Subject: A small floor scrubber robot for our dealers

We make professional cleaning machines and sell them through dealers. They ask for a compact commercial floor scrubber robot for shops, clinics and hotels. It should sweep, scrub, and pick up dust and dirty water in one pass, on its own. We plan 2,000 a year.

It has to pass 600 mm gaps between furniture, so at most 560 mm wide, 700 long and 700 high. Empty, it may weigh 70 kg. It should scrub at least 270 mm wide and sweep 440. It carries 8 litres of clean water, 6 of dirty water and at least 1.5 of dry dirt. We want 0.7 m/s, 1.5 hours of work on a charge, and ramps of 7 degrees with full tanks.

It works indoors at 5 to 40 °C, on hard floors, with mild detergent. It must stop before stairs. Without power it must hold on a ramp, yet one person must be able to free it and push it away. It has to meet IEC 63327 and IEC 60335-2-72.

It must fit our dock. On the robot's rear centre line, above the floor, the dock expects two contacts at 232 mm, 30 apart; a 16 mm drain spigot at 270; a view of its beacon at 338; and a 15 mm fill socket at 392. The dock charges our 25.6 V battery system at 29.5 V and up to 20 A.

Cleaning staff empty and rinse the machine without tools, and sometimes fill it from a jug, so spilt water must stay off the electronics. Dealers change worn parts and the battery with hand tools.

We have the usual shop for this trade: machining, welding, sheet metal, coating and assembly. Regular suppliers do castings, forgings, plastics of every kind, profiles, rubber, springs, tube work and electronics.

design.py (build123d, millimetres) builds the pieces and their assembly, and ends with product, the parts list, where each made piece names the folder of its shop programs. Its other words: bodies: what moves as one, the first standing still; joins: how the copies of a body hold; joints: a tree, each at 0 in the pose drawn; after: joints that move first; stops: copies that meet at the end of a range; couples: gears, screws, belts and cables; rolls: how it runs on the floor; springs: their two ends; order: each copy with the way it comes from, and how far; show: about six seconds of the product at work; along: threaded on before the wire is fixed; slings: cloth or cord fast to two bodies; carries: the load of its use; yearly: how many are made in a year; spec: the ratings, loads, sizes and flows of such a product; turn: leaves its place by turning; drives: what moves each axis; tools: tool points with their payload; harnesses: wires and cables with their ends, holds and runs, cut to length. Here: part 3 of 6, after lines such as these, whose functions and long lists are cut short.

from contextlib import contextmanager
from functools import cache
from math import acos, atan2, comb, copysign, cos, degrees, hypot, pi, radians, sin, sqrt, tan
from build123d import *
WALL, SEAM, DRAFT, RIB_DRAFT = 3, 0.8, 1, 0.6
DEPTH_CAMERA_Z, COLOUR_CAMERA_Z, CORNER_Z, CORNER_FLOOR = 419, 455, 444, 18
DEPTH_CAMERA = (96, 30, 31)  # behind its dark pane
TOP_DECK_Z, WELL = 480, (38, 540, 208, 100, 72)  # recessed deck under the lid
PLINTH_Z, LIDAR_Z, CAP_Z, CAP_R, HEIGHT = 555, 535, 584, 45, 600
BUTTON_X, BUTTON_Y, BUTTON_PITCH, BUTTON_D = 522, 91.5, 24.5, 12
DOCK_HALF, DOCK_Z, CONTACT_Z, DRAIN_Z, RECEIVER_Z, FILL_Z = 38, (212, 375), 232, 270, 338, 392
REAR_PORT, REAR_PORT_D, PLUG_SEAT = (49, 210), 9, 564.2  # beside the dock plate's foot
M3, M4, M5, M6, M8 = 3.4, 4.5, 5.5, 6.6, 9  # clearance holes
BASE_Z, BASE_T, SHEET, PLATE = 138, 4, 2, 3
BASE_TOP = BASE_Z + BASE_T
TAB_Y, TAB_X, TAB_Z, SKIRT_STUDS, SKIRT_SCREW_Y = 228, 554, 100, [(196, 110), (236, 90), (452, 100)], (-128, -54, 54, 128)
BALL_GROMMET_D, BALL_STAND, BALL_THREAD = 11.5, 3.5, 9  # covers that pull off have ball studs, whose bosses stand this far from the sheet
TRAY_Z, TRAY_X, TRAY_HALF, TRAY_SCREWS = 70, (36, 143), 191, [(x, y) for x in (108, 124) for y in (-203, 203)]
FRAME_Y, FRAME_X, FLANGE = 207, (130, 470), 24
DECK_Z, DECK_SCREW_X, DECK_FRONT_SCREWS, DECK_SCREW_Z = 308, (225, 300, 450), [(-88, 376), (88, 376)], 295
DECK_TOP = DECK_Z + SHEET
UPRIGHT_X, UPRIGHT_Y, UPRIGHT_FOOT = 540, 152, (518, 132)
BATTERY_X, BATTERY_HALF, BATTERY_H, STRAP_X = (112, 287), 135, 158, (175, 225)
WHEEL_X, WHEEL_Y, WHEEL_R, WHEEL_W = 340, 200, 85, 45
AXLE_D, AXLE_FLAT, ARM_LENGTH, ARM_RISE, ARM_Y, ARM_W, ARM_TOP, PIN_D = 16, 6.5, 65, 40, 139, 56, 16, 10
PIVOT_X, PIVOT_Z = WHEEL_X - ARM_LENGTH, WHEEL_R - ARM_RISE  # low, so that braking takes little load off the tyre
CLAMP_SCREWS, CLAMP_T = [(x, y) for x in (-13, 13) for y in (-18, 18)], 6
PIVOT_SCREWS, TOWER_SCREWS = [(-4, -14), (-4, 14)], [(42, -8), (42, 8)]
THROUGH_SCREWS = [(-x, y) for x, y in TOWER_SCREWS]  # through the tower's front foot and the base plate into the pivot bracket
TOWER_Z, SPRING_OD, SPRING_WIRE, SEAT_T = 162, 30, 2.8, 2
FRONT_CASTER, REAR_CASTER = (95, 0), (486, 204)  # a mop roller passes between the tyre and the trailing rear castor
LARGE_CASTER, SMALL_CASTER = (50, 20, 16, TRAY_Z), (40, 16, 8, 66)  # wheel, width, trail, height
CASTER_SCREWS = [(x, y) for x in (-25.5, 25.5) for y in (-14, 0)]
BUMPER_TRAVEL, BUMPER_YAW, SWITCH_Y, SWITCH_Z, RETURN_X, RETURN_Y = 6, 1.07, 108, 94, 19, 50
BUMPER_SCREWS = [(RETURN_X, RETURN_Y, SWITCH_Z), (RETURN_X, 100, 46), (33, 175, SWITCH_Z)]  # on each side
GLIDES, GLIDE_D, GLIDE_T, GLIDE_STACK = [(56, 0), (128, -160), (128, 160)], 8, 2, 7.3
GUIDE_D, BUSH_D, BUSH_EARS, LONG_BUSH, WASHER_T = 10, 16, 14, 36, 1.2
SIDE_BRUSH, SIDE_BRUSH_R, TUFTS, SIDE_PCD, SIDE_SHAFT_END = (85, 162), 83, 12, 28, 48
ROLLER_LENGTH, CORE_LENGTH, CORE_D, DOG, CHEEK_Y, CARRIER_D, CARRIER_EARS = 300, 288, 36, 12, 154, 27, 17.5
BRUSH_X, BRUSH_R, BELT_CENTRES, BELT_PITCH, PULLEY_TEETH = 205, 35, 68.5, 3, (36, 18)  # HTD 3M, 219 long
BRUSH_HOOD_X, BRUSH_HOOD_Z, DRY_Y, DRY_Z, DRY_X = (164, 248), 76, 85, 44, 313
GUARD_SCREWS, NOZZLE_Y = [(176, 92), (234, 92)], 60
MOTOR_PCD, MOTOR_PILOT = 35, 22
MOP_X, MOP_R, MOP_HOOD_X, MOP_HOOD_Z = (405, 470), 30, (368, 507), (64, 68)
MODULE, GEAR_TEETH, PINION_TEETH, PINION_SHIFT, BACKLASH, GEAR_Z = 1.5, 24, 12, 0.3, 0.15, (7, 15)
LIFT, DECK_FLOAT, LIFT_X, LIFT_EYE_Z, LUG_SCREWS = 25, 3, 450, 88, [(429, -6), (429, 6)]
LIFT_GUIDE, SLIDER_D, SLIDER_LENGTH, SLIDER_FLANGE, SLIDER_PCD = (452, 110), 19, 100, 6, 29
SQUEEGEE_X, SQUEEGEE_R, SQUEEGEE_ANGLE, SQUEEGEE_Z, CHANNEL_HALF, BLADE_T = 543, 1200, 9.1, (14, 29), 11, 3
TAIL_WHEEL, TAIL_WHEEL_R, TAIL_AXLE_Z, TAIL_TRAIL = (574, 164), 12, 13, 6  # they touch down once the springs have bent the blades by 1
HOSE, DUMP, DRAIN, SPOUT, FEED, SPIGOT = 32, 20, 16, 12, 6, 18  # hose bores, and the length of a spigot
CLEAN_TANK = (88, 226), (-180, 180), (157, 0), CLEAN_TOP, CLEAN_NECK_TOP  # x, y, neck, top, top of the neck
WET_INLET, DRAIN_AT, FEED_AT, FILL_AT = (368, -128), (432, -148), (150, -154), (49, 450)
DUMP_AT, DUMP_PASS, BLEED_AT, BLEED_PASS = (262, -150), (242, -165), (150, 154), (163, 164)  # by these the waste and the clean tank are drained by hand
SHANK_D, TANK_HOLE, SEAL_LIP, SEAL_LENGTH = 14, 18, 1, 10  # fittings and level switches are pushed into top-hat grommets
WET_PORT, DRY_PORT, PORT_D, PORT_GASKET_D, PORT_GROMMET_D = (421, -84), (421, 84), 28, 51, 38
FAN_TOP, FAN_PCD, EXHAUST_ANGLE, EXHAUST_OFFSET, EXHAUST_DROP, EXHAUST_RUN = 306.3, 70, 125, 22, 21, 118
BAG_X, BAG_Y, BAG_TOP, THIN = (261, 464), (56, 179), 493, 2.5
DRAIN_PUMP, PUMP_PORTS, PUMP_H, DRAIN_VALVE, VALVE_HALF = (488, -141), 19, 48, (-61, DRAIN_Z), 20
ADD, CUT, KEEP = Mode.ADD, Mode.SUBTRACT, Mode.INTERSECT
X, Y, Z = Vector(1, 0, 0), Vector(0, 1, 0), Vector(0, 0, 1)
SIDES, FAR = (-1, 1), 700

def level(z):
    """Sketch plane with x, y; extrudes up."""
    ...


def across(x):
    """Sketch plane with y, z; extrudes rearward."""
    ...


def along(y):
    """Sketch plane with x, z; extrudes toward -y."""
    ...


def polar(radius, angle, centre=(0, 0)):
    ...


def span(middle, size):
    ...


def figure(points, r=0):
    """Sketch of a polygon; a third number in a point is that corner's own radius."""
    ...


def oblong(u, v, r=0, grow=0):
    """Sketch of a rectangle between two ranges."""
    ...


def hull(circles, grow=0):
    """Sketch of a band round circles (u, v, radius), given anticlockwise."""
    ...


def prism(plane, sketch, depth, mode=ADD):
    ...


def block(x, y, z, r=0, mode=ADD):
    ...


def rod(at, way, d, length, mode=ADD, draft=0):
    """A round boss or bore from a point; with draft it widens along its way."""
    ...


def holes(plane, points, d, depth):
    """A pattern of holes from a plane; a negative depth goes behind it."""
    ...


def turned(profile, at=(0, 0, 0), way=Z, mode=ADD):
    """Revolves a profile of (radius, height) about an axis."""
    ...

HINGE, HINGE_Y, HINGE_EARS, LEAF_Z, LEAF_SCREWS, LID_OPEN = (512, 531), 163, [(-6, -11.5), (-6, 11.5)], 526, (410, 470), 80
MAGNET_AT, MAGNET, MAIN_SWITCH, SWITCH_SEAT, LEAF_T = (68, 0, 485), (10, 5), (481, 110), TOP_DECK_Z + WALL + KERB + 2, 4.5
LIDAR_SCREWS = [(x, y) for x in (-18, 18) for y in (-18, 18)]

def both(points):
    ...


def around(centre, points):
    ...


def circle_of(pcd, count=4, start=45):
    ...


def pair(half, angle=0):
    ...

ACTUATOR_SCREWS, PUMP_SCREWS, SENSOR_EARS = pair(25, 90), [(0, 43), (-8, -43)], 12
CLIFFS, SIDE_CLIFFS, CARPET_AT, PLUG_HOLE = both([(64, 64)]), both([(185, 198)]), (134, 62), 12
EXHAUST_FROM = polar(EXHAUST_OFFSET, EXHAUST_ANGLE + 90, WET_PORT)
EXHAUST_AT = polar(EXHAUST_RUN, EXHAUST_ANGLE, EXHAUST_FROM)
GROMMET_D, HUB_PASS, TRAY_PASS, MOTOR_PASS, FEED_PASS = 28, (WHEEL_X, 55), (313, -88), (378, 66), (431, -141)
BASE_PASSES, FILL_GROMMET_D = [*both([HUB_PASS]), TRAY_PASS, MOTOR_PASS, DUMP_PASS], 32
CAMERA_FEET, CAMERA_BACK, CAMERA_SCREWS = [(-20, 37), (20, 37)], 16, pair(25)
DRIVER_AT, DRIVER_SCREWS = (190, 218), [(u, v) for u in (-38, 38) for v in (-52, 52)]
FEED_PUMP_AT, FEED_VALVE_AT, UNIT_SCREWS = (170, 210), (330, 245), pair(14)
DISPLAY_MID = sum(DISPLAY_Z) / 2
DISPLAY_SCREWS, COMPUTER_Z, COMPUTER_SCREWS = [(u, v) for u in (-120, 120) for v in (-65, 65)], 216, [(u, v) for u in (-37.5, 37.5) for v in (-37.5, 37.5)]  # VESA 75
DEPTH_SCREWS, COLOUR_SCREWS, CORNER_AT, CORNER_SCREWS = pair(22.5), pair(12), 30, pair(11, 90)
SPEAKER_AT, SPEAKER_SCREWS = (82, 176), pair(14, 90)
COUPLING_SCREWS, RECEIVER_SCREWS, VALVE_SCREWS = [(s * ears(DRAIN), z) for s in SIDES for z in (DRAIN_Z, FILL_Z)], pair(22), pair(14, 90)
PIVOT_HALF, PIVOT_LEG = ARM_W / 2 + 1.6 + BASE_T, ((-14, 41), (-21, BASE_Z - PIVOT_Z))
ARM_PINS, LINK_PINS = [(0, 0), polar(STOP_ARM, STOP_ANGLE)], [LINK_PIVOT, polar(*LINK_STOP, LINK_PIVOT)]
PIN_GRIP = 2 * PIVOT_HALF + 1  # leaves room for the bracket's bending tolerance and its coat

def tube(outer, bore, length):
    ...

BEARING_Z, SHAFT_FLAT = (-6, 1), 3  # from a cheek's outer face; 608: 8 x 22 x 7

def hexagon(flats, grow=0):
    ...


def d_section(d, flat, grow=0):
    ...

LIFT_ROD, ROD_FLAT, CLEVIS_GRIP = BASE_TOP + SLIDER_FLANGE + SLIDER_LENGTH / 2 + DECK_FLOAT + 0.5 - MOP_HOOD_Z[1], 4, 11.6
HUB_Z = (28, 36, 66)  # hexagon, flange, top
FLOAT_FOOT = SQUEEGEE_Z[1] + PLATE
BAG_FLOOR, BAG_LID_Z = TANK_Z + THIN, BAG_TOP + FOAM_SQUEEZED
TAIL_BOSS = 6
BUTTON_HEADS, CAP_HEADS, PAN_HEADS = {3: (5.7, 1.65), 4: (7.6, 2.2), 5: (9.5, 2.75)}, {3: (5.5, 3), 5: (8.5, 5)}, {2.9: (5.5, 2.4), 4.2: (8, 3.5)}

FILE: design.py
def make_dome_nut():
    with BuildPart() as p:
        prism(level(0), hexagon(8), 4)
        turned([(0, 0), (3.8, 0), (3.8, 10, 3.6), (0, 10)])
        holes(level(0), [(0, 0)], 5, 6)
    return p.part


def make_e_clip(groove, outside, t):
    with BuildPart() as p:
        add(tube(outside, groove, t))
        block((0, outside), span(0, 0.85 * groove), (0, t), mode=CUT)
    return p.part


def make_ring(outside, bore, length):
    """Washers, inserts, standoffs, bearing rings, hose clips and sleeves."""
    return tube(outside, bore, length)


def make_magnet():
    with BuildPart() as p:
        rod((0, 0, 0), Z, *MAGNET)
    return p.part


def make_pivot_bush():
    with BuildPart() as p:
        turned([(5.02, -1), (9, -1), (9, 0), (6.04, 0), (6.04, 11.5), (5.7, 12), (5.02, 12)])
    return p.part


def make_guide_bush(length):
    with BuildPart() as p:
        prism(level(0), hull([(-BUSH_EARS, 0, 5), (0, 0, 9), (BUSH_EARS, 0, 5), (0, 0, 9)]), PLATE)
        rod((0, 0, 0), Z, BUSH_D, length)
        turned([(0, 0), (5.5, 0), (5.02, 0.5), (5.02, length), (0, length)], mode=CUT)
        holes(level(0), pair(BUSH_EARS), M3, PLATE)
    return p.part


def make_deck_bearing():
    half = SLIDER_LENGTH / 2
    with BuildPart() as p:
        block((-15, 15), (-15, 15), (0, SLIDER_FLANGE), 3)
        rod((0, 0, -half), Z, SLIDER_D, SLIDER_LENGTH)
        turned([(0, -half), (5.02, -half), (5.02, half - 0.5), (5.5, half), (0, half)], mode=CUT)
        holes(level(0), circle_of(SLIDER_PCD), M4, SLIDER_FLANGE)
    return p.part


def make_grommet(t, d=GROMMET_D):
    r = d / 2
    with BuildPart() as p:
        turned([(r - 2, t - 3), (r - 1, -2), (r + 1, -2), (r + 1, 0), (r, 0), (r, t), (r + 3, t), (r + 3, t + 2), (r - 2, t + 2, 1)])
    return p.part


def make_ball_stud():
    neck, collar = BALL_GROMMET_D / 2 - 2, BALL_STAND - 2
    with BuildPart() as p:
        turned([(0, -BALL_THREAD), (0.5, -BALL_THREAD), (2.1, 3 - BALL_THREAD), (2.1, 0), (neck, 0), (neck, 6.5), (neck + 0.7, 9.5, 3), (2.5, 13, 1), (0, 13)])
        prism(level(0), hexagon(10), collar)
    return p.part


def make_port_plug():
    r = REAR_PORT_D / 2
    with BuildPart() as p:
        turned([(0, 0), (r - 1, 0), (r - 1, -5), (r - 0.4, -5), (r + 0.4, -2.9), (r - 0.1, -2.8), (r - 0.1, 0), (6.5, 0), (6.5, 1.6, 1), (3.5, 1.6), (3, 1), (0, 1)])
    return p.part


def make_hose_plug(bore):
    r = bore / 2
    with BuildPart() as p:
        turned([(0, -3), (r + 2.5, -3), (r + 2.5, 0), (1.07 * r, 0), (1.07 * r, 10), (r - 0.6, 13), (0, 13)])
        block((-r, r), (-1.5, 1.5), (-11, -3), 1)
    return p.part


def make_tank_grommet(wall):
    r, bore, end = TANK_HOLE / 2, SHANK_D / 2 - 0.4, SEAL_LIP - SEAL_LENGTH
    with BuildPart() as p:  # the shank squeezes it by a sixth against the hole, whatever the wall's thickness
        turned([(bore, end), (r - 0.5, end), (r + 0.7, -wall - 1), (r + 0.7, -wall - 0.2), (r, -wall - 0.2), (r, 0), (r + 2, 0), (r + 2, SEAL_LIP), (bore, SEAL_LIP)])
    return p.part


def make_tie_mount():
    with BuildPart() as p:
        block((-9.5, 9.5), (-9.5, 9.5), (0, 1.5), 2)
        block((-5, 5), (-3, 3), (1.5, 5))
        block((-2.5, 2.5), (-3, 3), (1.5, 3.5), mode=CUT)
    return p.part


def make_hose(points, bore, wall, bend):
    with BuildPart() as p:
        with BuildLine() as way:
            FilletPolyline(*points, radius=bend)
        with BuildSketch(Plane(origin=points[0], z_dir=Vector(points[1]) - Vector(points[0]))):
            Circle(bore / 2 + wall)
            Circle(bore / 2, mode=CUT)
        sweep(path=way.wire())
    return p.part


HOSE_WALL, FORMED_WALL, CUFF_TOP = 2.5, 4, DECK_Z - 1  # the drain line is cured to its bends on mandrels
DRY_HOSE = [(BRUSH_HOOD_X[1] + PLATE + 1, NOZZLE_Y, DRY_Z), (DRY_X, NOZZLE_Y, DRY_Z), (DRY_X, DRY_Y, 125), (DRY_X, DRY_Y, CUFF_TOP)]
WET_HOSE = [(SQUEEGEE_X, 0, BASE_TOP + PLATE + 1), (SQUEEGEE_X, 0, 196), (*WET_INLET, 196), (*WET_INLET, CUFF_TOP)]
EXHAUST_HOSE = [(*polar(48, EXHAUST_ANGLE, EXHAUST_FROM), FAN_TOP - EXHAUST_DROP), (*EXHAUST_AT, FAN_TOP - EXHAUST_DROP), (*EXHAUST_AT, BASE_TOP + PLATE + 1)]
PUMP_IN, PUMP_OUT, PUMP_TOP = *around(DRAIN_PUMP, pair(PUMP_PORTS, -90)), BASE_TOP + PUMP_H
SUMP_HOSE = [(*PUMP_IN, PUMP_TOP + 1), (*PUMP_IN, 234), (*DRAIN_AT, 262), (*DRAIN_AT, CUFF_TOP)]
PUMP_HOSE = [(*PUMP_OUT, PUMP_TOP + 1), (*PUMP_OUT, DRAIN_Z), (PUMP_OUT[0], DRAIN_VALVE[0] - VALVE_HALF - 1, DRAIN_Z)]
DRAIN_HOSE = [(PUMP_OUT[0], DRAIN_VALVE[0] + VALVE_HALF + 1, DRAIN_Z), (PUMP_OUT[0], 0, DRAIN_Z), (UPRIGHT_X - 1, 0, DRAIN_Z)]
BARB, BARB_Z = 32, 24  # from a unit's middle to the tip of a barb, and its height
FEED_Y, FEED_PUMP_X = BARB_Z + SHEET - FRAME_Y, FEED_PUMP_AT[0] + 21
SUPPLY_HOSE = [(*FEED_AT, DECK_TOP - 15), (*FEED_AT, 262), (224, FEED_AT[1], 262), (224, FEED_Y, FEED_PUMP_AT[1] - 18), (FEED_PUMP_X, FEED_Y, FEED_PUMP_AT[1] - 18)]
METERING_HOSE = [(FEED_PUMP_X, FEED_Y, FEED_PUMP_AT[1] + 18), (225, FEED_Y, FEED_PUMP_AT[1] + 18), (270, FEED_Y, FEED_VALVE_AT[1]), (FEED_VALVE_AT[0] - 21, FEED_Y, FEED_VALVE_AT[1])]
TAIL_AXIS, FILL_BEND, FILL_DIP = 9, 40, 432  # the fill hose dips under the waste tank's level switch
FILL_FROM, FILL_WAY = Vector(UPRIGHT_X + SHEET - TAIL_BOSS - TAIL_AXIS, 0, FILL_Z), Vector(0, FILL_AT[0], FILL_AT[1] - FILL_Z).normalized()
FILL_HOSE = [tuple(FILL_FROM + FILL_WAY * 17), (FILL_FROM.X, *FILL_AT), (430, *FILL_AT), *[(x, FILL_AT[0], FILL_DIP) for x in (375, 320)], (265, *FILL_AT), (CLEAN_TANK[0][1] + 3, *FILL_AT)]
FILL_SLEEVE = [tuple(FILL_FROM + FILL_WAY * 8), FILL_HOSE[1], (452, *FILL_AT)]  # shuts in the hose and its joint, and opens on the tanks' side of the electronics tray
DUMP_HOSE = [(*DUMP_AT, CUFF_TOP), (*DUMP_AT, 255), (*DUMP_PASS, 195), (*DUMP_PASS, 122), (222, -192, 92)]  # its end is drawn out from behind the left skirt
BLEED_HOSE = [(*BLEED_AT, DECK_TOP - 15), (*BLEED_AT, 230), (*BLEED_PASS, 175), (*BLEED_PASS, 122), (BLEED_PASS[0], 200, 76)]  # ends behind the right skirt
SCUPPER_HOSE = [(0, 0, TOP_DECK_Z - 1), (0, 0, 440), (0, 6, 330), (0, 7, 192)]
BELLOWS_Z = (FLOAT_FOOT + 1, BASE_Z - 1)


def make_stretch_hose():
    r, length, folds = HOSE / 2, BELLOWS_Z[1] - BELLOWS_Z[0], 16
    inside = [(r - 0.8, 0), *[(r + 2.5 * (k % 2), SPIGOT + (length - 2 * SPIGOT) * k / folds) for k in range(folds + 1)], (r, length)]
    outside = [(r + HOSE_WALL, 0), (r + HOSE_WALL, SPIGOT - 2), *[(u + 1.2, z) for u, z in inside[1:-1]], (r + HOSE_WALL, length - SPIGOT + 2), (r + HOSE_WALL, length)]
    with BuildPart() as p:
        turned(outside + inside[::-1])
    return p.part


# ================================================================ bought units
MOUTHS = {"JST GH": (1.25, 1.5, 4.4, 3), "JST PH": (2, 2, 4.7, 4.5), "JST XH": (2.5, 2.5, 5.9, 5), "JST VH": (3.96, 0.2, 8.7, 7),  # pitch, margin, height, depth
          "Mini-Fit 2x6": (0, 26.6, 9.8, 9), "XT60": (0, 15.7, 8.4, 8), "XT90": (0, 21, 10.2, 10), "USB-A": (0, 12.5, 5.1, 12), "USB-C": (0, 8.4, 2.6, 6.5)}
XT_PINS = {"XT60": (7.2, 4.2), "XT90": (10.9, 5)}  # pitch, diameter


def sockets(*ports):
    """A port is a plug's name, the middle of its mouth, its way out and the way of its pin row."""
    for plug, at, out, row in ports:
        pitch, margin, height, depth = MOUTHS.get(plug) or MOUTHS[plug[:6]]
        width = margin + (pitch and pitch * int(plug[6:]))
        prism(Plane(origin=at, z_dir=out, x_dir=row), oblong(span(0, width), span(0, height)), -depth, CUT)
        if plug in XT_PINS:
            for s in SIDES:
                rod(Vector(at) + row * s * XT_PINS[plug][0] / 2, -out, XT_PINS[plug][1], depth + 1)


def back_port(plug, z=0):
    return plug, (0, 0, z), -Z, X


SENSOR_PORT, CAMERA_PORT = back_port("JST PH 3"), back_port("JST GH 5")


def case(size, screws, d, r=2):
    """A unit's case, standing on its tapped back."""
    block(span(0, size[0]), span(0, size[1]), (0, size[2]), r)
    holes(level(0), screws, d, UNIT_THREAD)


UNIT_THREAD, AXLE_END = 7, 82
AXLE_SHOULDER = WHEEL_Y - ARM_Y - ARM_W / 2  # lies against the arm, and keeps the tyre off the pivot pins and the gear cover

def make_hub_stator():
    with BuildPart() as p:
        turned([(4, -AXLE_END), (AXLE_D / 2 - 0.5, -AXLE_END), (AXLE_D / 2, 0.5 - AXLE_END), (AXLE_D / 2, -AXLE_SHOULDER), (11, -AXLE_SHOULDER),
                (11, -11), (58, -11), (58, 11), (11, 11), (11, 17), (4, 17)], way=Y)
        block((-9, 9), (-AXLE_END, -AXLE_SHOULDER), (-9, -AXLE_FLAT), mode=CUT)
    return p.part


def make_hub_rotor():
    half = WHEEL_W / 2
    with BuildPart() as p:
        turned([(11.05, 1 - half), (24, 1 - half), (30, 3 - half), (67, 3 - half), (70, 1 - half), (70, half - 1), (64, half - 1), (56, half - 4), (22, half - 2), (0, half - 2),
                (0, 17.1), (11.05, 17.1), (11.05, 13), (59, 13), (59, -13), (16, -13), (16, -11.1), (11.05, -11.1)], way=Y)
        for x, z in circle_of(120, 6):
            rod((x, 3 - half, z), -Y, 7, 2)
        rod((0, half - 2, 0), -Y, 12.1, 2.5, CUT)
    return p.part


def make_release_knob():
    face = WHEEL_W / 2 - 2
    with BuildPart() as p:  # a quarter turn, from detent to detent, uncouples the hub from its brake: the robot can then be pushed without power
        turned([(0, face - 2.4), (6, face - 2.4), (6, face + 0.1), (20, face + 0.1), (20, face + 3), (0, face + 3)], way=Y)
        prism(along(face + 3), oblong((-19, 19), (-3.5, 3.5), 3), -12)
    return p.part


def make_tyre():
    half = WHEEL_W / 2
    with BuildPart() as p:
        turned([(70, -half), (WHEEL_R, -half, 8), (WHEEL_R, half, 8), (70, half)], way=Y)
        for y in (-9, 0, 9):
            turned([(WHEEL_R - 2, y - 1), (WHEEL_R + 1, y - 1), (WHEEL_R + 1, y + 1), (WHEEL_R - 2, y + 1)], way=Y, mode=CUT)
    return p.part


def make_caster_stem(d, width, trail, high):
    with BuildPart() as p:
        turned([(0, high - 11), (7, high - 11), (7, high - 9.05), (4, high - 9.05), (4, high - 5), (16, high - 5), (16, high - 2), (13, high), (4, high), (4, high + 14), (0, high + 14)])
    return p.part


def fork(d, width, trail, top, t):
    for y in (width / 2 + 0.3 + t, -width / 2 - 0.3):
        prism(along(y), figure([(-d / 5, top), (trail - d / 9, d / 2 - d / 9, d / 12), (trail + d / 9, d / 2 - d / 9, d / 12), (d / 4, top)]), t)
    rod((trail, -width / 2 - 1, d / 2), Y, width / 3, width + 2)


def make_caster_fork(d, width, trail, high):
    with BuildPart() as p:
        turned([(4.05, high - 9), (16, high - 9), (16, high - 5.05), (4.05, high - 5.05)])
        fork(d, width, trail, high - 8, 2)
    return p.part


def make_caster_wheel(d, width):
    with BuildPart() as p:
        turned([(width / 6 + 0.05, -width / 2), (d / 2, -width / 2, width / 4), (d / 2, width / 2, width / 4), (width / 6 + 0.05, width / 2)], way=Y)
    return p.part


def make_tail_stem():
    top = SQUEEGEE_Z[1]
    with BuildPart() as p:
        turned([(0, top - 3.5), (4, top - 3.5), (4, top - 2.55), (2.5, top - 2.55), (2.5, top - 1), (7, top - 1), (7, top), (2.5, top), (2.5, FLOAT_FOOT + 5), (0, FLOAT_FOOT + 5)])
    return p.part


def make_tail_fork():
    top = SQUEEGEE_Z[1]
    with BuildPart() as p:
        turned([(2.55, top - 2.5), (9, top - 2.5), (9, top - 1.05), (2.55, top - 1.05)])
        fork(2 * TAIL_AXLE_Z, 8, TAIL_TRAIL, top - 2, 1.5)
    return p.part


def motor(d, length, pilot, pcd, shaft, port):
    """Face at z = 0, body below."""
    with BuildPart() as p:
        turned([(0, -length), (d / 2 - 2, -length), (d / 2, 2 - length), (d / 2, -0.35 * length - 1), (d / 2 - 0.6, -0.35 * length), (d / 2, -0.35 * length + 1), (d / 2, 0), (pilot / 2, 0), (pilot / 2, 1.5), (pilot / 2 - 0.5, 2), (0, 2)])
        holes(level(2), [(0, 0)], shaft + 0.1, -22)
        holes(level(0), circle_of(pcd), 3, -UNIT_THREAD)
        sockets(port)
    return p.part


SIDE_MOTOR_L, BRUSH_MOTOR_L, MOP_MOTOR_L = 54, 105, 135
SIDE_PORT, BRUSH_PORT, MOP_PORT = ("JST XH 2", (18, 0, -44), X, Y), back_port("JST VH 4", -BRUSH_MOTOR_L), back_port("JST VH 4", -MOP_MOTOR_L)


def make_side_motor():
    return motor(36, SIDE_MOTOR_L, 20, SIDE_PCD, 6, SIDE_PORT)


def make_side_motor_shaft():
    end = TRAY_Z + PLATE - SIDE_SHAFT_END
    with BuildPart() as p:
        rod((0, 0, -20), Z, 6, end + 20)
        block((2.5, 4), (-4, 4), (6, end), mode=CUT)
        holes(level(end), [(0, 0)], 3, -UNIT_THREAD)
    return p.part


def make_brush_motor():
    return motor(42, BRUSH_MOTOR_L, MOTOR_PILOT, MOTOR_PCD, 8, BRUSH_PORT)


def make_brush_motor_shaft():
    with BuildPart() as p:
        rod((0, 0, -20), Z, 8, 20 + PLATE + GEAR_Z[1] + 1)
        block((SHAFT_FLAT, 5), (-5, 5), (PLATE + GEAR_Z[0], 30), mode=CUT)
    return p.part


def make_mop_motor():
    return motor(42, MOP_MOTOR_L, MOTOR_PILOT, MOTOR_PCD, 6, MOP_PORT)


def make_mop_motor_shaft():
    with BuildPart() as p:
        rod((0, 0, -20), Z, 5.98, 20 + PLATE + GEAR_Z[1] + 1)
        block((-4, 4), (-4, -2.5), (PLATE, 30), mode=CUT)
    return p.part


PULLEY_R = [teeth * BELT_PITCH / (2 * pi) for teeth in PULLEY_TEETH]


def make_pulley(r):
    low, high = GEAR_Z
    with BuildPart() as p:
        turned([(0, low), (r + 2, low), (r + 2, low + 0.8), (r, low + 0.8), (r, high - 0.8), (r + 2, high - 0.8), (r + 2, high), (0, high)])
        prism(level(0), d_section(8, SHAFT_FLAT, 0.02), 20, CUT)
    return p.part


def make_belt():
    wheels = [(0, 0, PULLEY_R[0]), (0, -BELT_CENTRES, PULLEY_R[1])]
    with BuildPart() as p:
        prism(level(GEAR_Z[0] + 1), hull(wheels, 1.3), 6)
        prism(level(0), hull(wheels), 20, CUT)
    return p.part


BRUSH_FLOOR = 23


def make_side_brush():
    with BuildPart() as p:
        turned([(M3 / 2, BRUSH_FLOOR), (18, BRUSH_FLOOR), (26, 28), (22, HUB_Z[1]), (M3 / 2, HUB_Z[1])])
        prism(level(HUB_Z[0]), hexagon(DOG + 0.2), 10, CUT)
        way = Edge.make_three_point_arc((21, 0, 32), (50, 0, 10), (SIDE_BRUSH_R, 0, 1.3))
        tuft = Solid.sweep(Face(Wire.make_circle(1.3, Plane(origin=way @ 0, z_dir=way % 0))), way)
        with PolarLocations(0, TUFTS):
            add(tuft)
    return p.part


def make_brush_sleeve():
    with BuildPart() as p:  # six rows of bristles, in a chevron that gathers the dirt at the nozzle
        with BuildSketch(level(NOZZLE_Y), mode=Mode.PRIVATE) as rows:
            Circle(CORE_D / 2 + 3.5)
            with PolarLocations(BRUSH_R / 2 + 5, 6, 30):
                Rectangle(BRUSH_R, 2.5)
            Circle(BRUSH_R, mode=KEEP)  # free, they are 2 longer: all are drawn as the floor bends them
        for s in SIDES:
            run = s * ROLLER_LENGTH / 2 - NOZZLE_Y
            add(Solid.extrude_linear_with_rotation(rows.sketch.face(), (0, 0, NOZZLE_Y), (0, 0, run), -0.4 * run))
        Cylinder(CORE_D / 2 + 0.05, ROLLER_LENGTH, mode=CUT)
    return p.part


def make_mop_sleeve():
    half = ROLLER_LENGTH / 2
    with BuildPart() as p:
        turned([(CORE_D / 2 + 0.05, -half), (MOP_R, -half, 3), (MOP_R, half, 3), (CORE_D / 2 + 0.05, half)])
    return p.part


ACTUATOR_H, ROD_TOP = 90, 45
ACTUATOR_PORT = ("JST XH 2", (0, 0, ACTUATOR_H), Z, X)


def make_actuator_case():
    with BuildPart() as p:
        prism(level(0), hull([(0, -25, 6), (0, 0, 19), (0, 25, 6), (0, 0, 19)]), BASE_T)
        rod((0, 0, 0), Z, 36, ACTUATOR_H)
        holes(level(0), [(0, 0)], 12.1, ROD_TOP)
        holes(level(ROD_TOP + LIFT), [(0, 0)], 16.1, -LIFT - 8)
        holes(level(0), ACTUATOR_SCREWS, M4, BASE_T)
        sockets(ACTUATOR_PORT)
    return p.part


def make_actuator_rod():
    eye = LIFT_EYE_Z - BASE_TOP
    with BuildPart() as p:
        rod((0, 0, eye - 7), Z, 12, ROD_TOP - eye + 7)
        rod((0, 0, ROD_TOP), -Z, 16, 8)
        for s in SIDES:
            block((s * ROD_FLAT, s * 7), (-7, 7), (eye - 7, eye + 16), mode=CUT)
        holes(across(-6), [(0, eye)], 6.05, 12)
    return p.part


def make_clevis_pin():
    grip = CLEVIS_GRIP
    with BuildPart() as p:  # groove for a DIN 6799 5 clip
        turned([(0, -1.5), (4.5, -1.5), (4.5, 0), (3, 0), (3, grip), (2.5, grip), (2.5, grip + 0.75), (3, grip + 0.75), (3, 13.5), (2.5, 14), (0, 14)])
    return p.part


FAN_PORT, DRAIN_PUMP_PORT, DRAIN_VALVE_PORT = ("JST VH 4", (*polar(28, -25), -62), (*polar(1, -25), 0), Z), ("JST XH 2", (-13, 0, PUMP_H), Z, Y), ("JST XH 2", (0, 20, 30), Y, X)


def fan_case():
    feet = circle_of(FAN_PCD, 3, 0)
    turned([(0, -80), (28, -80, 4), (28, -39), (45, -39, 4), (45, 0, 4), (0, 0)])
    for at in feet:
        rod(at, Z, 8, DECK_Z - FAN_TOP)
    holes(level(DECK_Z - FAN_TOP), feet, 4, -UNIT_THREAD)
    rod((0, 0, -36), Z, 82, 27, CUT)
    holes(level(0), [(0, 0)], PORT_GROMMET_D + 4, -10)
    holes(level(0), [(0, 0)], 8.1, -70)
    sockets(FAN_PORT)


def make_fan_housing():
    outlet = (15, EXHAUST_OFFSET, -EXHAUST_DROP)
    with BuildPart() as p:
        rod(outlet, X, HOSE, 51)
        fan_case()
        rod(outlet, X, HOSE - 4, 51, CUT)
    return p.part


def make_dust_fan_housing():
    with BuildPart() as p:  # its filtered, dry air leaves through the rear vents
        fan_case()
        holes(level(-39), circle_of(FAN_PCD, 12), 10, 4)
    return p.part


def make_fan_impeller():
    with BuildPart() as p:
        turned([(0, -70), (4, -70), (4, -24), (36, -24), (36, -22), (0, -22)])
        with BuildSketch(level(-22)):
            with PolarLocations(24, 9):
                Rectangle(22, 1, rotation=40)
        extrude(amount=10)
    return p.part


def make_drain_valve():
    axis, tip = UPRIGHT_X - PUMP_OUT[0], VALVE_HALF + SPIGOT
    with BuildPart() as p:  # a spring shuts it; its passage is drawn open
        case((2 * VALVE_HALF, 40, axis + 16), VALVE_SCREWS, 4, 6)
        rod((-tip, 0, axis), X, DRAIN, 2 * tip)
        rod((-tip, 0, axis), X, DRAIN - 4, 2 * tip, CUT)
        sockets(DRAIN_VALVE_PORT)
    return p.part


def make_drain_pump():
    with BuildPart() as p:
        block((-20, 20), (-35, 35), (0, PUMP_H), 6)
        block((-15, 7), (-49, 49), (0, BASE_T), 5)
        holes(level(0), PUMP_SCREWS, M4, BASE_T)
        for s in SIDES:
            rod((0, s * PUMP_PORTS, PUMP_H), Z, DRAIN, SPIGOT)
            rod((0, s * PUMP_PORTS, PUMP_H - 16), Z, DRAIN - 4, 16 + SPIGOT, CUT)
        block((-7, 7), (-26, 26), (PUMP_H - 18, PUMP_H - 5), 5, CUT)
        sockets(DRAIN_PUMP_PORT)
    return p.part


FEED_PUMP, FEED_VALVE = (40, 62, 36), (40, 26, 44)
FEED_PUMP_BARBS, FEED_VALVE_BARBS = [((BARB, s * 18, BARB_Z), X) for s in SIDES], [((s * BARB, 0, BARB_Z), X * s) for s in SIDES]
FEED_PUMP_PORT, FEED_VALVE_PORT = ("JST XH 2", (8, -31, 10), -Y, X), ("JST XH 2", (0, -13, 10), -Y, X)


def barbs(tips):
    for at, way in tips:
        rod(at, -way, FEED, 13)
    for at, way in tips:
        rod(at, -way, FEED - 2, BARB + 2, CUT)


def make_feed_pump():
    with BuildPart() as p:
        case(FEED_PUMP, UNIT_SCREWS, 4, 5)
        rod((0, 0, FEED_PUMP[2]), Z, 28, 22)
        barbs(FEED_PUMP_BARBS)
        sockets(FEED_PUMP_PORT)
        rod((0, -21, 24), Y, FEED, 42, CUT)
    return p.part


def make_feed_valve():
    with BuildPart() as p:
        case(FEED_VALVE, UNIT_SCREWS, 4, 4)
        rod((BARB, 0, BARB_Z), -X, 10, 13)  # push-in outlet
        barbs(FEED_VALVE_BARBS)
        sockets(FEED_VALVE_PORT)
    return p.part


def fitting_shank():
    """Spigot, flange, and the shank whose barb catches behind the grommet."""
    r = SHANK_D / 2
    return [(2, -13), (3, -13), (3.5, -12), (3.5, -1.5), (9.5, -1.5), (9.5, 0), (r, 0), (r, SEAL_LENGTH), (r + 0.6, SEAL_LENGTH), (r - 0.8, SEAL_LENGTH + 3)]


def make_tank_fitting():
    with BuildPart() as p:  # an open outlet: strainer inside, spigot outside
        turned([*fitting_shank(), (6, 26), (0, 26), (0, 24), (4.5, 24), (4.5, 1), (2, 1)])
        for z in (15, 21):
            for way in (X, Y):
                rod(Z * z - way * 9, way, 3.5, 18, CUT)
    return p.part


def make_fill_fitting():
    with BuildPart() as p:  # its duckbill opens into the tank at 0.02 bar; drawn open
        turned([*fitting_shank(), (3, 26), (2, 26)])
    return p.part


def make_feed_socket():
    with BuildPart() as p:
        turned([(2, -24), (3, -24), (3, -14), (7, -14), (7, -5), (10.5, -5), (11.3, -2.2), (10.9, -2.1), (10.9, 0), (12.5, 0), (12.5, 2), (7, 2), (3.5, -3), (3.5, -10), (2, -10)])
    return p.part


def make_port_grommet():
    r, lip = PORT_GROMMET_D / 2, HOSE / 2 - 0.3
    with BuildPart() as p:  # its funnel lip follows the air pipe
        turned([(r - 1, -2), (r + 1, -2), (r + 1, 0), (r, 0), (r, SHEET), (r + 4, SHEET), (r + 4, 6), (r, 6), (lip, 1), (lip, -1), (lip + 1, -1), (lip + 1, 1), (r - 1, 3)])
    return p.part


def make_hose_tail():
    axis = (0, 0, TAIL_AXIS)
    with BuildPart() as p:  # its check valve, drawn open, keeps the hose from dripping on the contacts
        turned([(0, -7), (3, -7), (3, 0), (7, 0), (7, TAIL_AXIS + 8, 1), (0, TAIL_AXIS + 8)])
        turned([(0, 0), (6.6, 0), (6.6, 16), (3, 16), (3, 22), (3.5, 22), (2.9, 26), (3.5, 26), (2.7, 30), (0, 30)], axis, X)
        holes(level(-7), [(0, 0)], 3.5, TAIL_AXIS + 9)
        rod(axis, X, 4, 30, CUT)
    return p.part


def make_drip_fitting():
    with BuildPart() as p:
        turned([(1.75, -10), (3, -10), (3, 0), (5.5, 0), (5.5, 16), (1.75, 16)])
    return p.part


CAGE_AT, CAGE_FLOOR, BALL_SEAT, SEAT_BORE, BALL_R = (-2, -48), -50, 10, 22, 15  # from the air pipe's top
BALL_LIFT = round(BALL_SEAT - sqrt(BALL_R ** 2 - (SEAT_BORE / 2) ** 2) - CAGE_FLOOR - BALL_R, 1)


def make_float_valve():
    duct = [(0, 0, 16), (*CAGE_AT, BALL_R + 2.5)]
    with BuildPart() as p:  # the ball seats 6 over the full level, with the water 6 under the roof and 23 under the duct
        turned([(0, -10), (13.5, -10), (14.04, -8), (14.04, 0), (15.5, 0), (15.5, 19), (0, 19)])
        rod((*CAGE_AT, CAGE_FLOOR - 2), Z, 2 * BALL_R + 4, 21 - CAGE_FLOOR)
        prism(level(19), hull(duct), 16)
        prism(level(21), hull(duct, -1.5), 12.5, CUT)
        holes(level(-10), [(0, 0)], SEAT_BORE, 32)
        holes(level(CAGE_FLOOR), [CAGE_AT], SEAT_BORE, 22 - CAGE_FLOOR)
        holes(level(CAGE_FLOOR), [CAGE_AT], 2 * BALL_R + 0.6, BALL_SEAT - CAGE_FLOOR)
        for way in (X, Y):
            prism(Plane(origin=Vector(CAGE_AT) - way * 20, z_dir=way, x_dir=Z), oblong((CAGE_FLOOR + 1, BALL_SEAT - 1), (-7.5, 7.5), 2), 40, CUT)
    return p.part


def make_float_ball():
    with BuildPart() as p:
        Sphere(BALL_R)
    return p.part


def make_dust_bag():
    x, y, z = (BAG_X[0] + 6, 392), (BAG_Y[0] + 5.5, BAG_Y[1] - 5.5), (BAG_FLOOR + 6, BAG_TOP - 12)
    with BuildPart() as p:
        block(x, y, z, 14)
        prism(level(z[0] + 1.5), oblong(x, y, 14, -1), z[1] - z[0] - 2.5, CUT)
        holes(level(z[0]), [(DRY_X, DRY_Y)], HOSE, 2)
    return p.part


def make_filter():
    with BuildPart() as p:
        prism(level(0), figure([polar(22 + k % 2 * -2.5, 7.5 * k) for k in range(48)]), 140)
        rod((0, 0, 0), Z, HOSE - 1, 136, CUT)
    return p.part


BATTERY_PORT, GAUGE_PORT = ("XT90", (BATTERY_X[1], 122, 272), X, Z), ("JST XH 2", (BATTERY_X[1], 38, 285), X, Y)


def make_battery():
    floor = BASE_TOP + SHEET
    with BuildPart() as p:
        block(BATTERY_X, (-BATTERY_HALF, BATTERY_HALF), (floor, floor + BATTERY_H))
        fillet(p.edges(), 4)
        sockets(BATTERY_PORT, GAUGE_PORT)
    return p.part


DRIVER, COMPUTER, DISPLAY = (97, 125, 31), (116, 112, 36), (274, 158, 14)
DRIVER_PORTS = {name: (plug, (DRIVER[0] / 2, v, 14), X, Y) for name, plug, v in (("right", "Mini-Fit 2x6", -13), ("left", "Mini-Fit 2x6", 15.5), ("supply", "XT60", 38), ("CAN", "JST XH 2", 52))}
COMPUTER_PORTS = {
    **{name: (plug, (s * COMPUTER[0] / 2, v, 20), X * s, Y) for name, plug, s, v in (
        ("supply", "JST XH 4", 1, 44), ("right camera", "USB-A", 1, 22), ("right light", "JST PH 2", 1, 4), ("speaker", "JST XH 2", 1, -16),
        ("left camera", "USB-A", -1, -18), ("left light", "JST PH 2", -1, 0), ("display", "USB-C", -1, -42), ("lidar", "USB-A", -1, 18))},
    **{name: (plug, (u, COMPUTER[1] / 2, 11), Y, X) for name, plug, u in (("depth", "USB-A", -10), ("colour", "USB-A", -32), ("head", "JST PH 10", 28))},
}


def finned(size, screws, d, ports):
    with BuildPart() as p:
        case(size, screws, d, 4)
        with BuildSketch(level(size[2])):
            with GridLocations(8, 0, 10, 1):
                Rectangle(5, size[1])
        extrude(amount=-7, mode=CUT)
        sockets(*ports.values())
    return p.part


def make_wheel_driver():
    return finned(DRIVER, DRIVER_SCREWS, 4, DRIVER_PORTS)


def make_computer():
    with BuildPart() as p:
        add(finned(COMPUTER, COMPUTER_SCREWS, 3, COMPUTER_PORTS))
        for s in SIDES:  # stub antennas
            rod((s * 48, COMPUTER[1] / 2, 28), Y, 9, 28)
    return p.part


DISPLAY_PORT = ("USB-C", (92, 250 - DISPLAY_MID, PLATE), -Z, X)


def make_display():
    with BuildPart() as p:
        block(span(0, DISPLAY[0]), span(0, DISPLAY[1]), (PLATE, DISPLAY[2]), 4)
        for at in DISPLAY_SCREWS:
            rod(at, Z, 8, PLATE)
        holes(level(0), DISPLAY_SCREWS, 3, UNIT_THREAD)
        sockets(DISPLAY_PORT)
    return p.part


CORNER_PORT, SIDE_CAMERA_PORT = ("JST GH 4", (8, -16, 7), -Y, X), ("JST GH 5", (0, 6.5, 6), Y, X)
RECEIVER_PORT, SPEAKER_PORT, STICK_ON_LEAD, STRIP_LEAD = back_port("JST GH 4"), back_port("JST XH 2"), ("lead", (13, 0, 3), X, Y), ("lead", (-104, 0, -1.6), -Z, X)
LIDAR_PORT, STOP_PORT = ("JST GH 5", (16, 0, 0), -Z, Y), ("JST PH 4", (10, 0, -27), X, Z)


def make_depth_camera():
    with BuildPart() as p:
        case(DEPTH_CAMERA, DEPTH_SCREWS, 3, 10)
        holes(level(31), [(x, 0) for x in (-28, 0, 28)], 11, -0.6)
        sockets(CAMERA_PORT)
    return p.part


def make_colour_camera():
    with BuildPart() as p:
        case((32, 28, 18), COLOUR_SCREWS, 3)
        rod((0, 0, 18), Z, 13, 22)
        sockets(CAMERA_PORT)
    return p.part


def make_corner_sensor():
    face = CORNER_FLOOR - WALL - 1
    with BuildPart() as p:  # its head has three facets; the eye in the front one sees the floor 490 ahead of the front castor, and a stop from 0.8 m/s takes 310
        case((38, 32, face), CORNER_SCREWS, 3)
        loft([level(face + rise) * figure([(rise - 18.5, -11), (18.5 - rise, -11), (14 - rise, 10), (rise - 14, 10)]) for rise in (0, 9.5)], ruled=True)
        for s in SIDES:
            beam = Vector(s, -sqrt(2), 1).normalized()  # 45 degrees down
            rod(Vector(s * 8.5, 4, face + 6.8) - beam * 2.5, beam, 3.5, 7, CUT)
        sockets(CORNER_PORT)
    return p.part


def make_side_camera():
    with BuildPart() as p:
        case((80, 13, CAMERA_BACK - WALL - 1), CAMERA_SCREWS, 3)
        sockets(SIDE_CAMERA_PORT)
    return p.part


SIDE_CLIFF_PORT, CLIFF_AIM = ("JST PH 3", (-7, 0, 8.5), -X, Y), 50


def make_floor_sensor(port=SENSOR_PORT):
    with BuildPart() as p:
        block((-5, 5), (-16, 16), (0, PLATE), 3)
        block((-7, 7), (-8, 8), (0, 14), 1)
        holes(level(0), pair(SENSOR_EARS, 90), M3, PLATE)
        holes(level(14), pair(3.5, 90), 5, -1)
        sockets(port)
    return p.part


def make_cliff_sensor():
    eye = Plane(Pos(-3.5, 0, 10) * Rot(0, -CLIFF_AIM, 0))
    with BuildPart() as p:  # looks out under the bumper at the floor 120 ahead of the front castor, and guards the slow run along an edge
        block((-5, 5), (-16, 16), (0, PLATE), 3)
        block((-7, 7), (-8, 8), (0, 14), 1)
        prism(eye, oblong((-9, 9), (-9, 9)), 9, CUT)
        holes(level(0), pair(SENSOR_EARS, 90), M3, PLATE)
        holes(eye, pair(3.5, 90), 5, -1)
        sockets(SENSOR_PORT)
    return p.part


def make_light_barrier():
    with BuildPart() as p:
        block((-16, 16), (-4, 4), (0, PLATE), 2)
        block((-7, 7), (-6, 6), (0, 12))
        block((-2.5, 2.5), (-6, 6), (6, 12), mode=CUT)
        holes(level(0), pair(SENSOR_EARS), M3, PLATE)
        sockets(SENSOR_PORT)
    return p.part


def make_dock_receiver():
    with BuildPart() as p:
        block((-26, 26), (-5, 5), (0, BASE_T), 3)
        block((-15.5, 15.5), (-8.5, 8.5), (0, 18), 4)
        holes(level(0), RECEIVER_SCREWS, M3, BASE_T)
        sockets(RECEIVER_PORT)
    return p.part


def make_speaker():
    with BuildPart() as p:
        case((44, 44, 16), SPEAKER_SCREWS, 3, 6)
        turned([(0, 12), (18, 16), (0, 16)], mode=CUT)
        sockets(SPEAKER_PORT)
    return p.part


def make_stick_on_sensor():
    with BuildPart() as p:
        block((-13, 13), (-8, 8), (0, 6), 2)
    return p.part


def make_level_sensor():
    r = SHANK_D / 2
    with BuildPart() as p:
        turned([(0, -SEAL_LENGTH - 9), (5, -SEAL_LENGTH - 4), (r - 0.8, -SEAL_LENGTH - 3), (r + 0.6, -SEAL_LENGTH), (r, -SEAL_LENGTH), (r, 0), (13, 0), (13, 6), (0, 6)])
    return p.part


def make_led_strip():
    with BuildPart() as p:
        block((-110, 110), (-2.5, 2.5), (-1.6, 0))
    return p.part


def make_lidar():
    shoulder, head = PLINTH_Z - LIDAR_Z, CAP_Z - LIDAR_Z + 1
    with BuildPart() as p:
        turned([(0, 0), (32, 0), (32, shoulder), (30, shoulder), (27.5, head), (25.9, head), (25.9, head + 6), (0, head + 6)])
        holes(level(0), LIDAR_SCREWS, 3, UNIT_THREAD)
        sockets(LIDAR_PORT)
    return p.part


STOP_DEPTH = 34


def make_stop_button():
    with BuildPart() as p:
        turned([(0, -STOP_DEPTH), (10, -STOP_DEPTH), (10, -12), (11, -12), (11, 0), (14, 0), (14, 3), (10, 3), (10, 11), (15, 12), (15, 20, 2), (0, 22)])
        sockets(STOP_PORT)
    return p.part


def make_push_button():
    with BuildPart() as p:
        block((-6, 6), (-6, 6), (0, 4))
        turned([(0, 4), (BUTTON_D / 2, 4), (BUTTON_D / 2, 15.5, 1), (0, 15.5)])
    return p.part


def make_main_switch():
    with BuildPart() as p:
        block((-10.5, 10.5), (-7.5, 7.5), (0, 2))
        block((-9.5, 9.5), (-6.35, 6.35), (-11, 0))
        block((-3.9, 3.9), (-2.4, 2.4), (-17.1, -11))
        prism(along(5), figure([(-8.3, 2), (8.3, 2), (8.3, 5.1), (-8.3, 3.1)]), 10)
    return p.part


HINGE_STOP, HINGE_STOP_D = (12, 265), 4  # the arm's stop pin: radius, and angle with the lid shut


def make_hinge_base():
    foot = TOP_DECK_Z + WALL - HINGE[1]
    r, shut = HINGE_STOP
    slot = [polar(r, shut - a) for a in (LID_OPEN, LID_OPEN / 2, -3)]  # its end stops the open lid; the shut lid lies on the rim
    with BuildPart() as p:
        block((-18, 9), (-7, 7), (foot, foot + 8), 2)
        prism(level(foot), hull([(*at, 4.5) for at in HINGE_EARS]), PLATE)
        for y in (7, -4.1):
            prism(along(y), hull([(-4, foot + 10, 9), (0, 0, 4.5), (*slot[0], 5.5)]), 2.9)
        with BuildSketch(along(7)):
            SlotArc(Edge.make_three_point_arc(*slot), HINGE_STOP_D + 0.05)
        extrude(amount=14, mode=CUT)
        rod((0, -5, 0), Y, 5, 10)
        holes(level(foot), HINGE_EARS, M4, PLATE)
    return p.part


def make_hinge_arm():
    leaf, (x, z) = LEAF_Z - HINGE[1], polar(*HINGE_STOP)
    with BuildPart() as p:
        with BuildSketch(along(4)):
            SlotArc(Edge.make_three_point_arc(*[polar(29, a) for a in (193, 222, 252)]), 5)
        extrude(amount=8)
        prism(along(4), hull([(*polar(29, 252), 2.4), (x, z, 3.5), (0, 0, 4.5)]), 8)
        rod((x, -7, z), Y, HINGE_STOP_D, 14)
        block((LEAF_SCREWS[0] - HINGE[0] - 6, -29), (-6, 6), (leaf - LEAF_T, leaf), 2)
        holes(along(4), [(0, 0)], 5.05, 8)
        holes(level(leaf), [(x - HINGE[0], 0) for x in LEAF_SCREWS], M4, -LEAF_T)
    return p.part


# ================================================================ where each copy stands, and the order of assembly
PLACES, BODIES, JOINS, STEPS, SCREWS, TIES = {}, {"chassis": []}, [], [[]], {}, {}


def seat(at, way=Z, x_way=None):
    """A place whose z points along way."""
    return Plane(origin=at, z_dir=way, x_dir=x_way or (Y if abs(Vector(way).X) > 0.99 else X - Vector(way) * Vector(way).X)).location


def copy(piece, place=Location(), body="chassis"):
    PLACES.setdefault(piece, []).append(place)
    name = f"{piece}-{len(PLACES[piece])}"
    BODIES.setdefault(body, []).append(name)
    return name


def put(copies, way=None, travel=60, **how):
    step = {"put": copies if isinstance(copies, list) else [copies], **how}
    STEPS[-1].append({**step, "from": [round(v, 4) for v in way], "travel": travel} if way else step)
    return copies


def join(a, b, how):
    JOINS.append([a, b, how])
    return a


@contextmanager
def group(name, way=None, travel=200, **how):
    """What is built aside, and then put on as one."""
    STEPS.append([])
    yield
    steps = STEPS.pop()
    STEPS[-1].append({"group": name, "steps": steps})
    put("@" + name, way, travel, **how)


def screws(d, length, plane, points, out=1, body="chassis", standard="ISO7380", then=()):
    """Screws whose heads lie on a plane, on its front (out = 1) or its back (-1); then: their further way out."""
    standard = "TAPPING" if d in PAN_HEADS else standard
    piece = {"ISO7380": "Screw M", "ISO4762": "Cap screw M", "TAPPING": "Tapping screw "}[standard] + f"{d}x{length}"
    SCREWS[piece] = (standard, d, length)
    plane = plane if isinstance(plane, Plane) else Plane(plane)
    way = plane.z_dir * out
    names = [copy(piece, seat(plane.from_local_coords(tuple(q)), way, plane.x_dir), body) for q in points]
    return put(names, path=[list(move) for move in (way * (length + 2), *then)]) if then else put(names, way, length + 2)


def clinch(sheet, plane, points, out=1, d=4, body="chassis", kind="Clinch nut"):
    """Clinch nuts on a face of a sheet."""
    plane = plane if isinstance(plane, Plane) else Plane(plane)
    way = plane.z_dir * out
    put([join(copy(f"{kind} M{d}", seat(plane.from_local_coords(tuple(q)), way, plane.x_dir), body), sheet, "press") for q in points], way, 8)  # the sheet flows into their undercut


def up(z):
    return Pos(0, 0, z)


NAME = {-1: "left", 1: "right"}


def fit_caster(kind, name, sizes, at):
    here, (d, _, trail, high) = Pos(*at), sizes
    put([copy(f"{kind} caster stem", here), copy(f"{kind} caster fork", here, f"{name} fork"), copy(f"{kind} caster wheel", here * Pos(trail, 0, d / 2), f"{name} caster")], -Z, 30)
    put(copy("Lock nut", here * up(high + PLATE)), Z, 14)


def fit_grommets(grommet, sheet, t, points, way):
    """Grommets in a sheet whose outer face holds the points; gives them with the places of their studs."""
    names = put([join(copy(grommet, seat(at, way) * up(-t)), sheet, "snap") for at in points], way, 20)
    return [(name, seat(at, way) * up(BALL_STAND) * Rot(180, 0, 0)) for name, at in zip(names, points)]


def studs(seats, way):
    """Ball studs, screwed into a cover's bosses."""
    put([join(copy("Ball stud", place), grommet, "snap") for grommet, place in seats], -way, BALL_THREAD + 2)


def fit_floor_sensor(piece, at, z):
    place = seat((*at, z), -Z)
    put(copy(piece, place), -Z)
    screws(3, 6, place * up(PLATE), pair(SENSOR_EARS, 90))


def fit_unit(piece, place, points, d=3, travel=40):
    """A unit on a 2 mm sheet, screwed from behind."""
    put(copy(piece, place), Plane(place).z_dir, travel)
    screws(d, 8, place * up(-SHEET), points, -1)


def fit_hose(piece, points, clip, first, last):
    hose = put(copy(piece), in_place="threaded")
    for end, onward, spigot in ((points[0], points[1], first), (points[-1], points[-2], last)):
        if spigot in BODIES["chassis"]:  # on a floating deck, a cuff grips the spigot
            join(hose, spigot, "press")  # pushed on, and held by its clip
            join(put(copy(clip, seat(end, (Vector(onward) - Vector(end)).normalized()) * up(4)), in_place="opened"), hose, "clamp")


def fit_drain(kind, points, clip, spigot):
    """A hose that empties a tank by gravity once its plug is pulled."""
    fit_hose(f"{kind} hose", points, clip, spigot, None)
    way = (Vector(points[-1]) - Vector(points[-2])).normalized()
    join(put(copy(f"{kind} plug", seat(points[-1], -way)), way, 15), f"{kind} hose-1", "press")


def fit_ties(holder, way, **spots):
    """Tie mounts, stuck on a face that looks along way; each spot is a place and the way its bundle runs."""
    for name, (at, run) in spots.items():
        TIES[name] = join(copy("Tie mount", seat(at, way, run)), holder, "glue")
    put([TIES[name] for name in spots], way, 10)


def fit_base():
    base = put(copy("Base plate"))
    put([join(copy("Base grommet", Pos(*at, BASE_Z)), base, "snap") for at in BASE_PASSES], Z, 20)
    fit_ties(base, -Z, belly_front=((170, TRAY_PASS[1], BASE_Z), X), belly_rear=((255, TRAY_PASS[1], BASE_Z), X), brush=((280, 28, BASE_Z), X), mop=((378, -10, BASE_Z), Y))
    for at in SIDE_CLIFFS:  # in the tyres' tracks, clear of the side brushes
        fit_floor_sensor("Side cliff sensor", at, BASE_Z)
    put(copy("Rear skirt"), X, 100)
    screws(4.2, 13, across(TAB_X - BASE_T), [(y, TAB_Z) for y in SKIRT_SCREW_Y], -1)


def fit_front_tray():
    lip = TRAY_X[0]
    with group("front tray", -Z):
        fit_ties(put(copy("Front tray")), Z, tray_left=((120, -30, TRAY_Z + PLATE), Y), tray_right=((112, 28, TRAY_Z + PLATE), Y))
        fit_caster("Front", "front", LARGE_CASTER, FRONT_CASTER)
        for s in SIDES:
            barrier = seat((lip, s * SWITCH_Y, SWITCH_Z), -X, -Y)
            put(copy("Bumper switch", barrier), -X)
            screws(3, 6, barrier * up(PLATE), pair(SENSOR_EARS))
        for at in CLIFFS:
            fit_floor_sensor("Cliff sensor", at, TRAY_Z)
        fit_floor_sensor("Carpet sensor", CARPET_AT, TRAY_Z)
        screws(5, 6, across(lip), [(s * RETURN_Y, SWITCH_Z) for s in SIDES], -1)  # their heads centre the springs
        put([copy("Bumper spring", seat((RETURN_X + PLATE, s * RETURN_Y, SWITCH_Z), X)) for s in SIDES], -X)
        put([copy("Glide washer", Pos(*at, TRAY_Z - GLIDE_T)) for at in GLIDES], -Z, 10)
        with group("bumper", -X, 150):
            put(copy("Bumper", body="bumper"))
            put(copy("Bumper carrier", body="bumper"), X, 100)
            for x, y, z in BUMPER_SCREWS:
                screws(4.2, 13, across(x + PLATE), [(s * y, z) for s in SIDES], body="bumper")
        for piece, z in (("Bumper sleeve", 0), ("Glide washer", 0), ("Stop washer", -WASHER_T)):
            put([copy(piece, Pos(*at, TRAY_Z - GLIDE_STACK + z)) for at in GLIDES], -Z, 10)
        screws(5, 12, level(TRAY_Z - GLIDE_STACK - WASHER_T), GLIDES, -1)
        for s, at in zip(SIDES, both([SIDE_BRUSH])):
            face = seat((*at, TRAY_Z + PLATE), -Z, Y * -s)
            put([copy("Side motor", face), copy("Side motor shaft", face, f"{NAME[s]} side brush")], Z, 90)
            screws(3, 8, face * up(PLATE), circle_of(SIDE_PCD))
    screws(4, 8, level(BASE_Z - PLATE), TRAY_SCREWS, -1)


SPRING_Z = (WHEEL_R + ARM_TOP + SEAT_T, TOWER_Z - SEAT_T)

def fit_pivot_bracket(s):
    y = s * ARM_Y
    tower = Pos(WHEEL_X, y, BASE_TOP)
    put(copy("Pivot bracket", Pos(PIVOT_X, y, PIVOT_Z)), -Z, 140)
    screws(4, 8, Pos(PIVOT_X, y, BASE_Z - BASE_T), PIVOT_SCREWS, -1)
    with group(f"{NAME[s]} tower", Z, 40):
        put(copy("Spring tower", tower))
        put(copy("Spring seat", seat((WHEEL_X, y, TOWER_Z), -Z)), -Z)
        screws(4, 6, level(SPRING_Z[1]), [(WHEEL_X, y)], -1)
    screws(4, 8, tower * up(BASE_T), TOWER_SCREWS)
    screws(4, 12, tower * up(BASE_T), THROUGH_SCREWS)


def fit_wheel(s):
    arm, wheel, y = f"{NAME[s]} arm", f"{NAME[s]} wheel", s * ARM_Y
    pivot = Pos(PIVOT_X, y, PIVOT_Z)
    pins = [pivot * seat((x, s * PIVOT_HALF, z), Y * -s, Z) for x, z in ARM_PINS]
    put(copy("Wheel spring", Pos(WHEEL_X, y, SPRING_Z[0])), -Z, 140)
    with group(arm, -Z, 120):
        profile = put(copy("Wheel arm", pivot, arm))
        for k in SIDES:
            join(put(copy("Pivot bush", seat((PIVOT_X, y + k * ARM_W / 2, PIVOT_Z), Y * -k), arm), Y * k, 20), profile, "press")
        put(copy("Spring seat", Pos(WHEEL_X, y, WHEEL_R + ARM_TOP), arm), Z)
        screws(4, 8, level(SPRING_Z[0]), [(WHEEL_X, y)], body=arm)
        put(copy("Stop sleeve", pins[1] * up(PIVOT_HALF - ARM_W / 2 - 1)), Y, 70)
    put([copy("Arm pin", place) for place in pins], Y * s, 75)
    for place, turn, way in zip(pins, (0, s * 90), (-Z, X)):
        put(copy("Pin clip", place * up(PIN_GRIP + 0.02) * Rot(0, 0, turn)), way, 30)
    hub = Pos(WHEEL_X, s * WHEEL_Y, WHEEL_R) * Rot(0, 0, 90 - 90 * s)
    put([copy("Hub stator", hub, arm), copy("Hub rotor", hub, wheel), copy("Tyre", hub, wheel), copy("Release knob", hub, f"{NAME[s]} release")], -Z, 180)
    clamp = Pos(WHEEL_X, y, WHEEL_R - AXLE_FLAT - CLAMP_T)
    put(copy("Axle clamp", clamp, arm), -Z, 80)
    screws(5, 16, clamp, CLAMP_SCREWS, -1, arm)
    at = (REAR_CASTER[0], s * REAR_CASTER[1])
    bracket = seat((*at, BASE_Z), -Z, X * -s)
    with group(f"{NAME[s]} caster", -Z, 140):
        put(copy("Caster bracket", bracket))
        fit_caster("Rear", NAME[s], SMALL_CASTER, at)
    for q in CASTER_SCREWS:
        screws(4, 8, bracket * up(PLATE), [q], then=[Z * -BASE_Z] if s * q[0] > 0 else ())


def on_cheek(at, side=1, angle=0):
    return seat((at[0], side * CHEEK_Y, at[1]), Y * side) * Rot(0, 0, -angle)


def fit_roller(name, sleeve, at, deck, angle=0):
    axis = on_cheek(at, 1, angle) * up(-CHEEK_Y)
    with group(name, -Z, 80):
        core = put(copy("Roller core", axis, name))
        join(put(copy(sleeve, axis, name), Y, ROLLER_LENGTH), core, "glue")
    for s, holder, spindle_piece in ((1, "Bearing carrier", "Drive spindle"), (-1, "Roller door", "Idle spindle")):
        place = on_cheek(at, s, s * angle)
        with group(f"{name} {NAME[s]} end", Y * s, 40):
            outer, inner = put([copy("Bearing outer ring", place * up(BEARING_Z[0]), deck), copy("Bearing inner ring", place * up(BEARING_Z[0]), name)])
            join(put(copy(holder, on_cheek(at, s), deck), Y * s, 20), outer, "overmould")  # not pushed on, but injected round it
            join(put(copy(spindle_piece, place, name), Y * -s, 30), inner, "press")
    screws(3, 6, on_cheek(at) * up(PLATE), pair(CARRIER_EARS), body=deck)


def fit_cheeks(kind, ports, deck):
    for s, role in ((1, "drive"), (-1, "idle")):
        put(copy(f"{kind} {role} cheek", body=deck), Y * s)
        screws(4.2, 16, along(s * CHEEK_Y), [port[:2] for port in ports], -s, deck)


def fit_motor(kind, at, deck):
    face = on_cheek(at) * up(-PLATE)
    _, shaft = put([copy(f"{kind} motor", face, deck), copy(f"{kind} motor shaft", face, f"{kind.lower()} rotor")], -Y, 25)
    screws(3, 8, on_cheek(at), circle_of(MOTOR_PCD), body=deck)
    return shaft
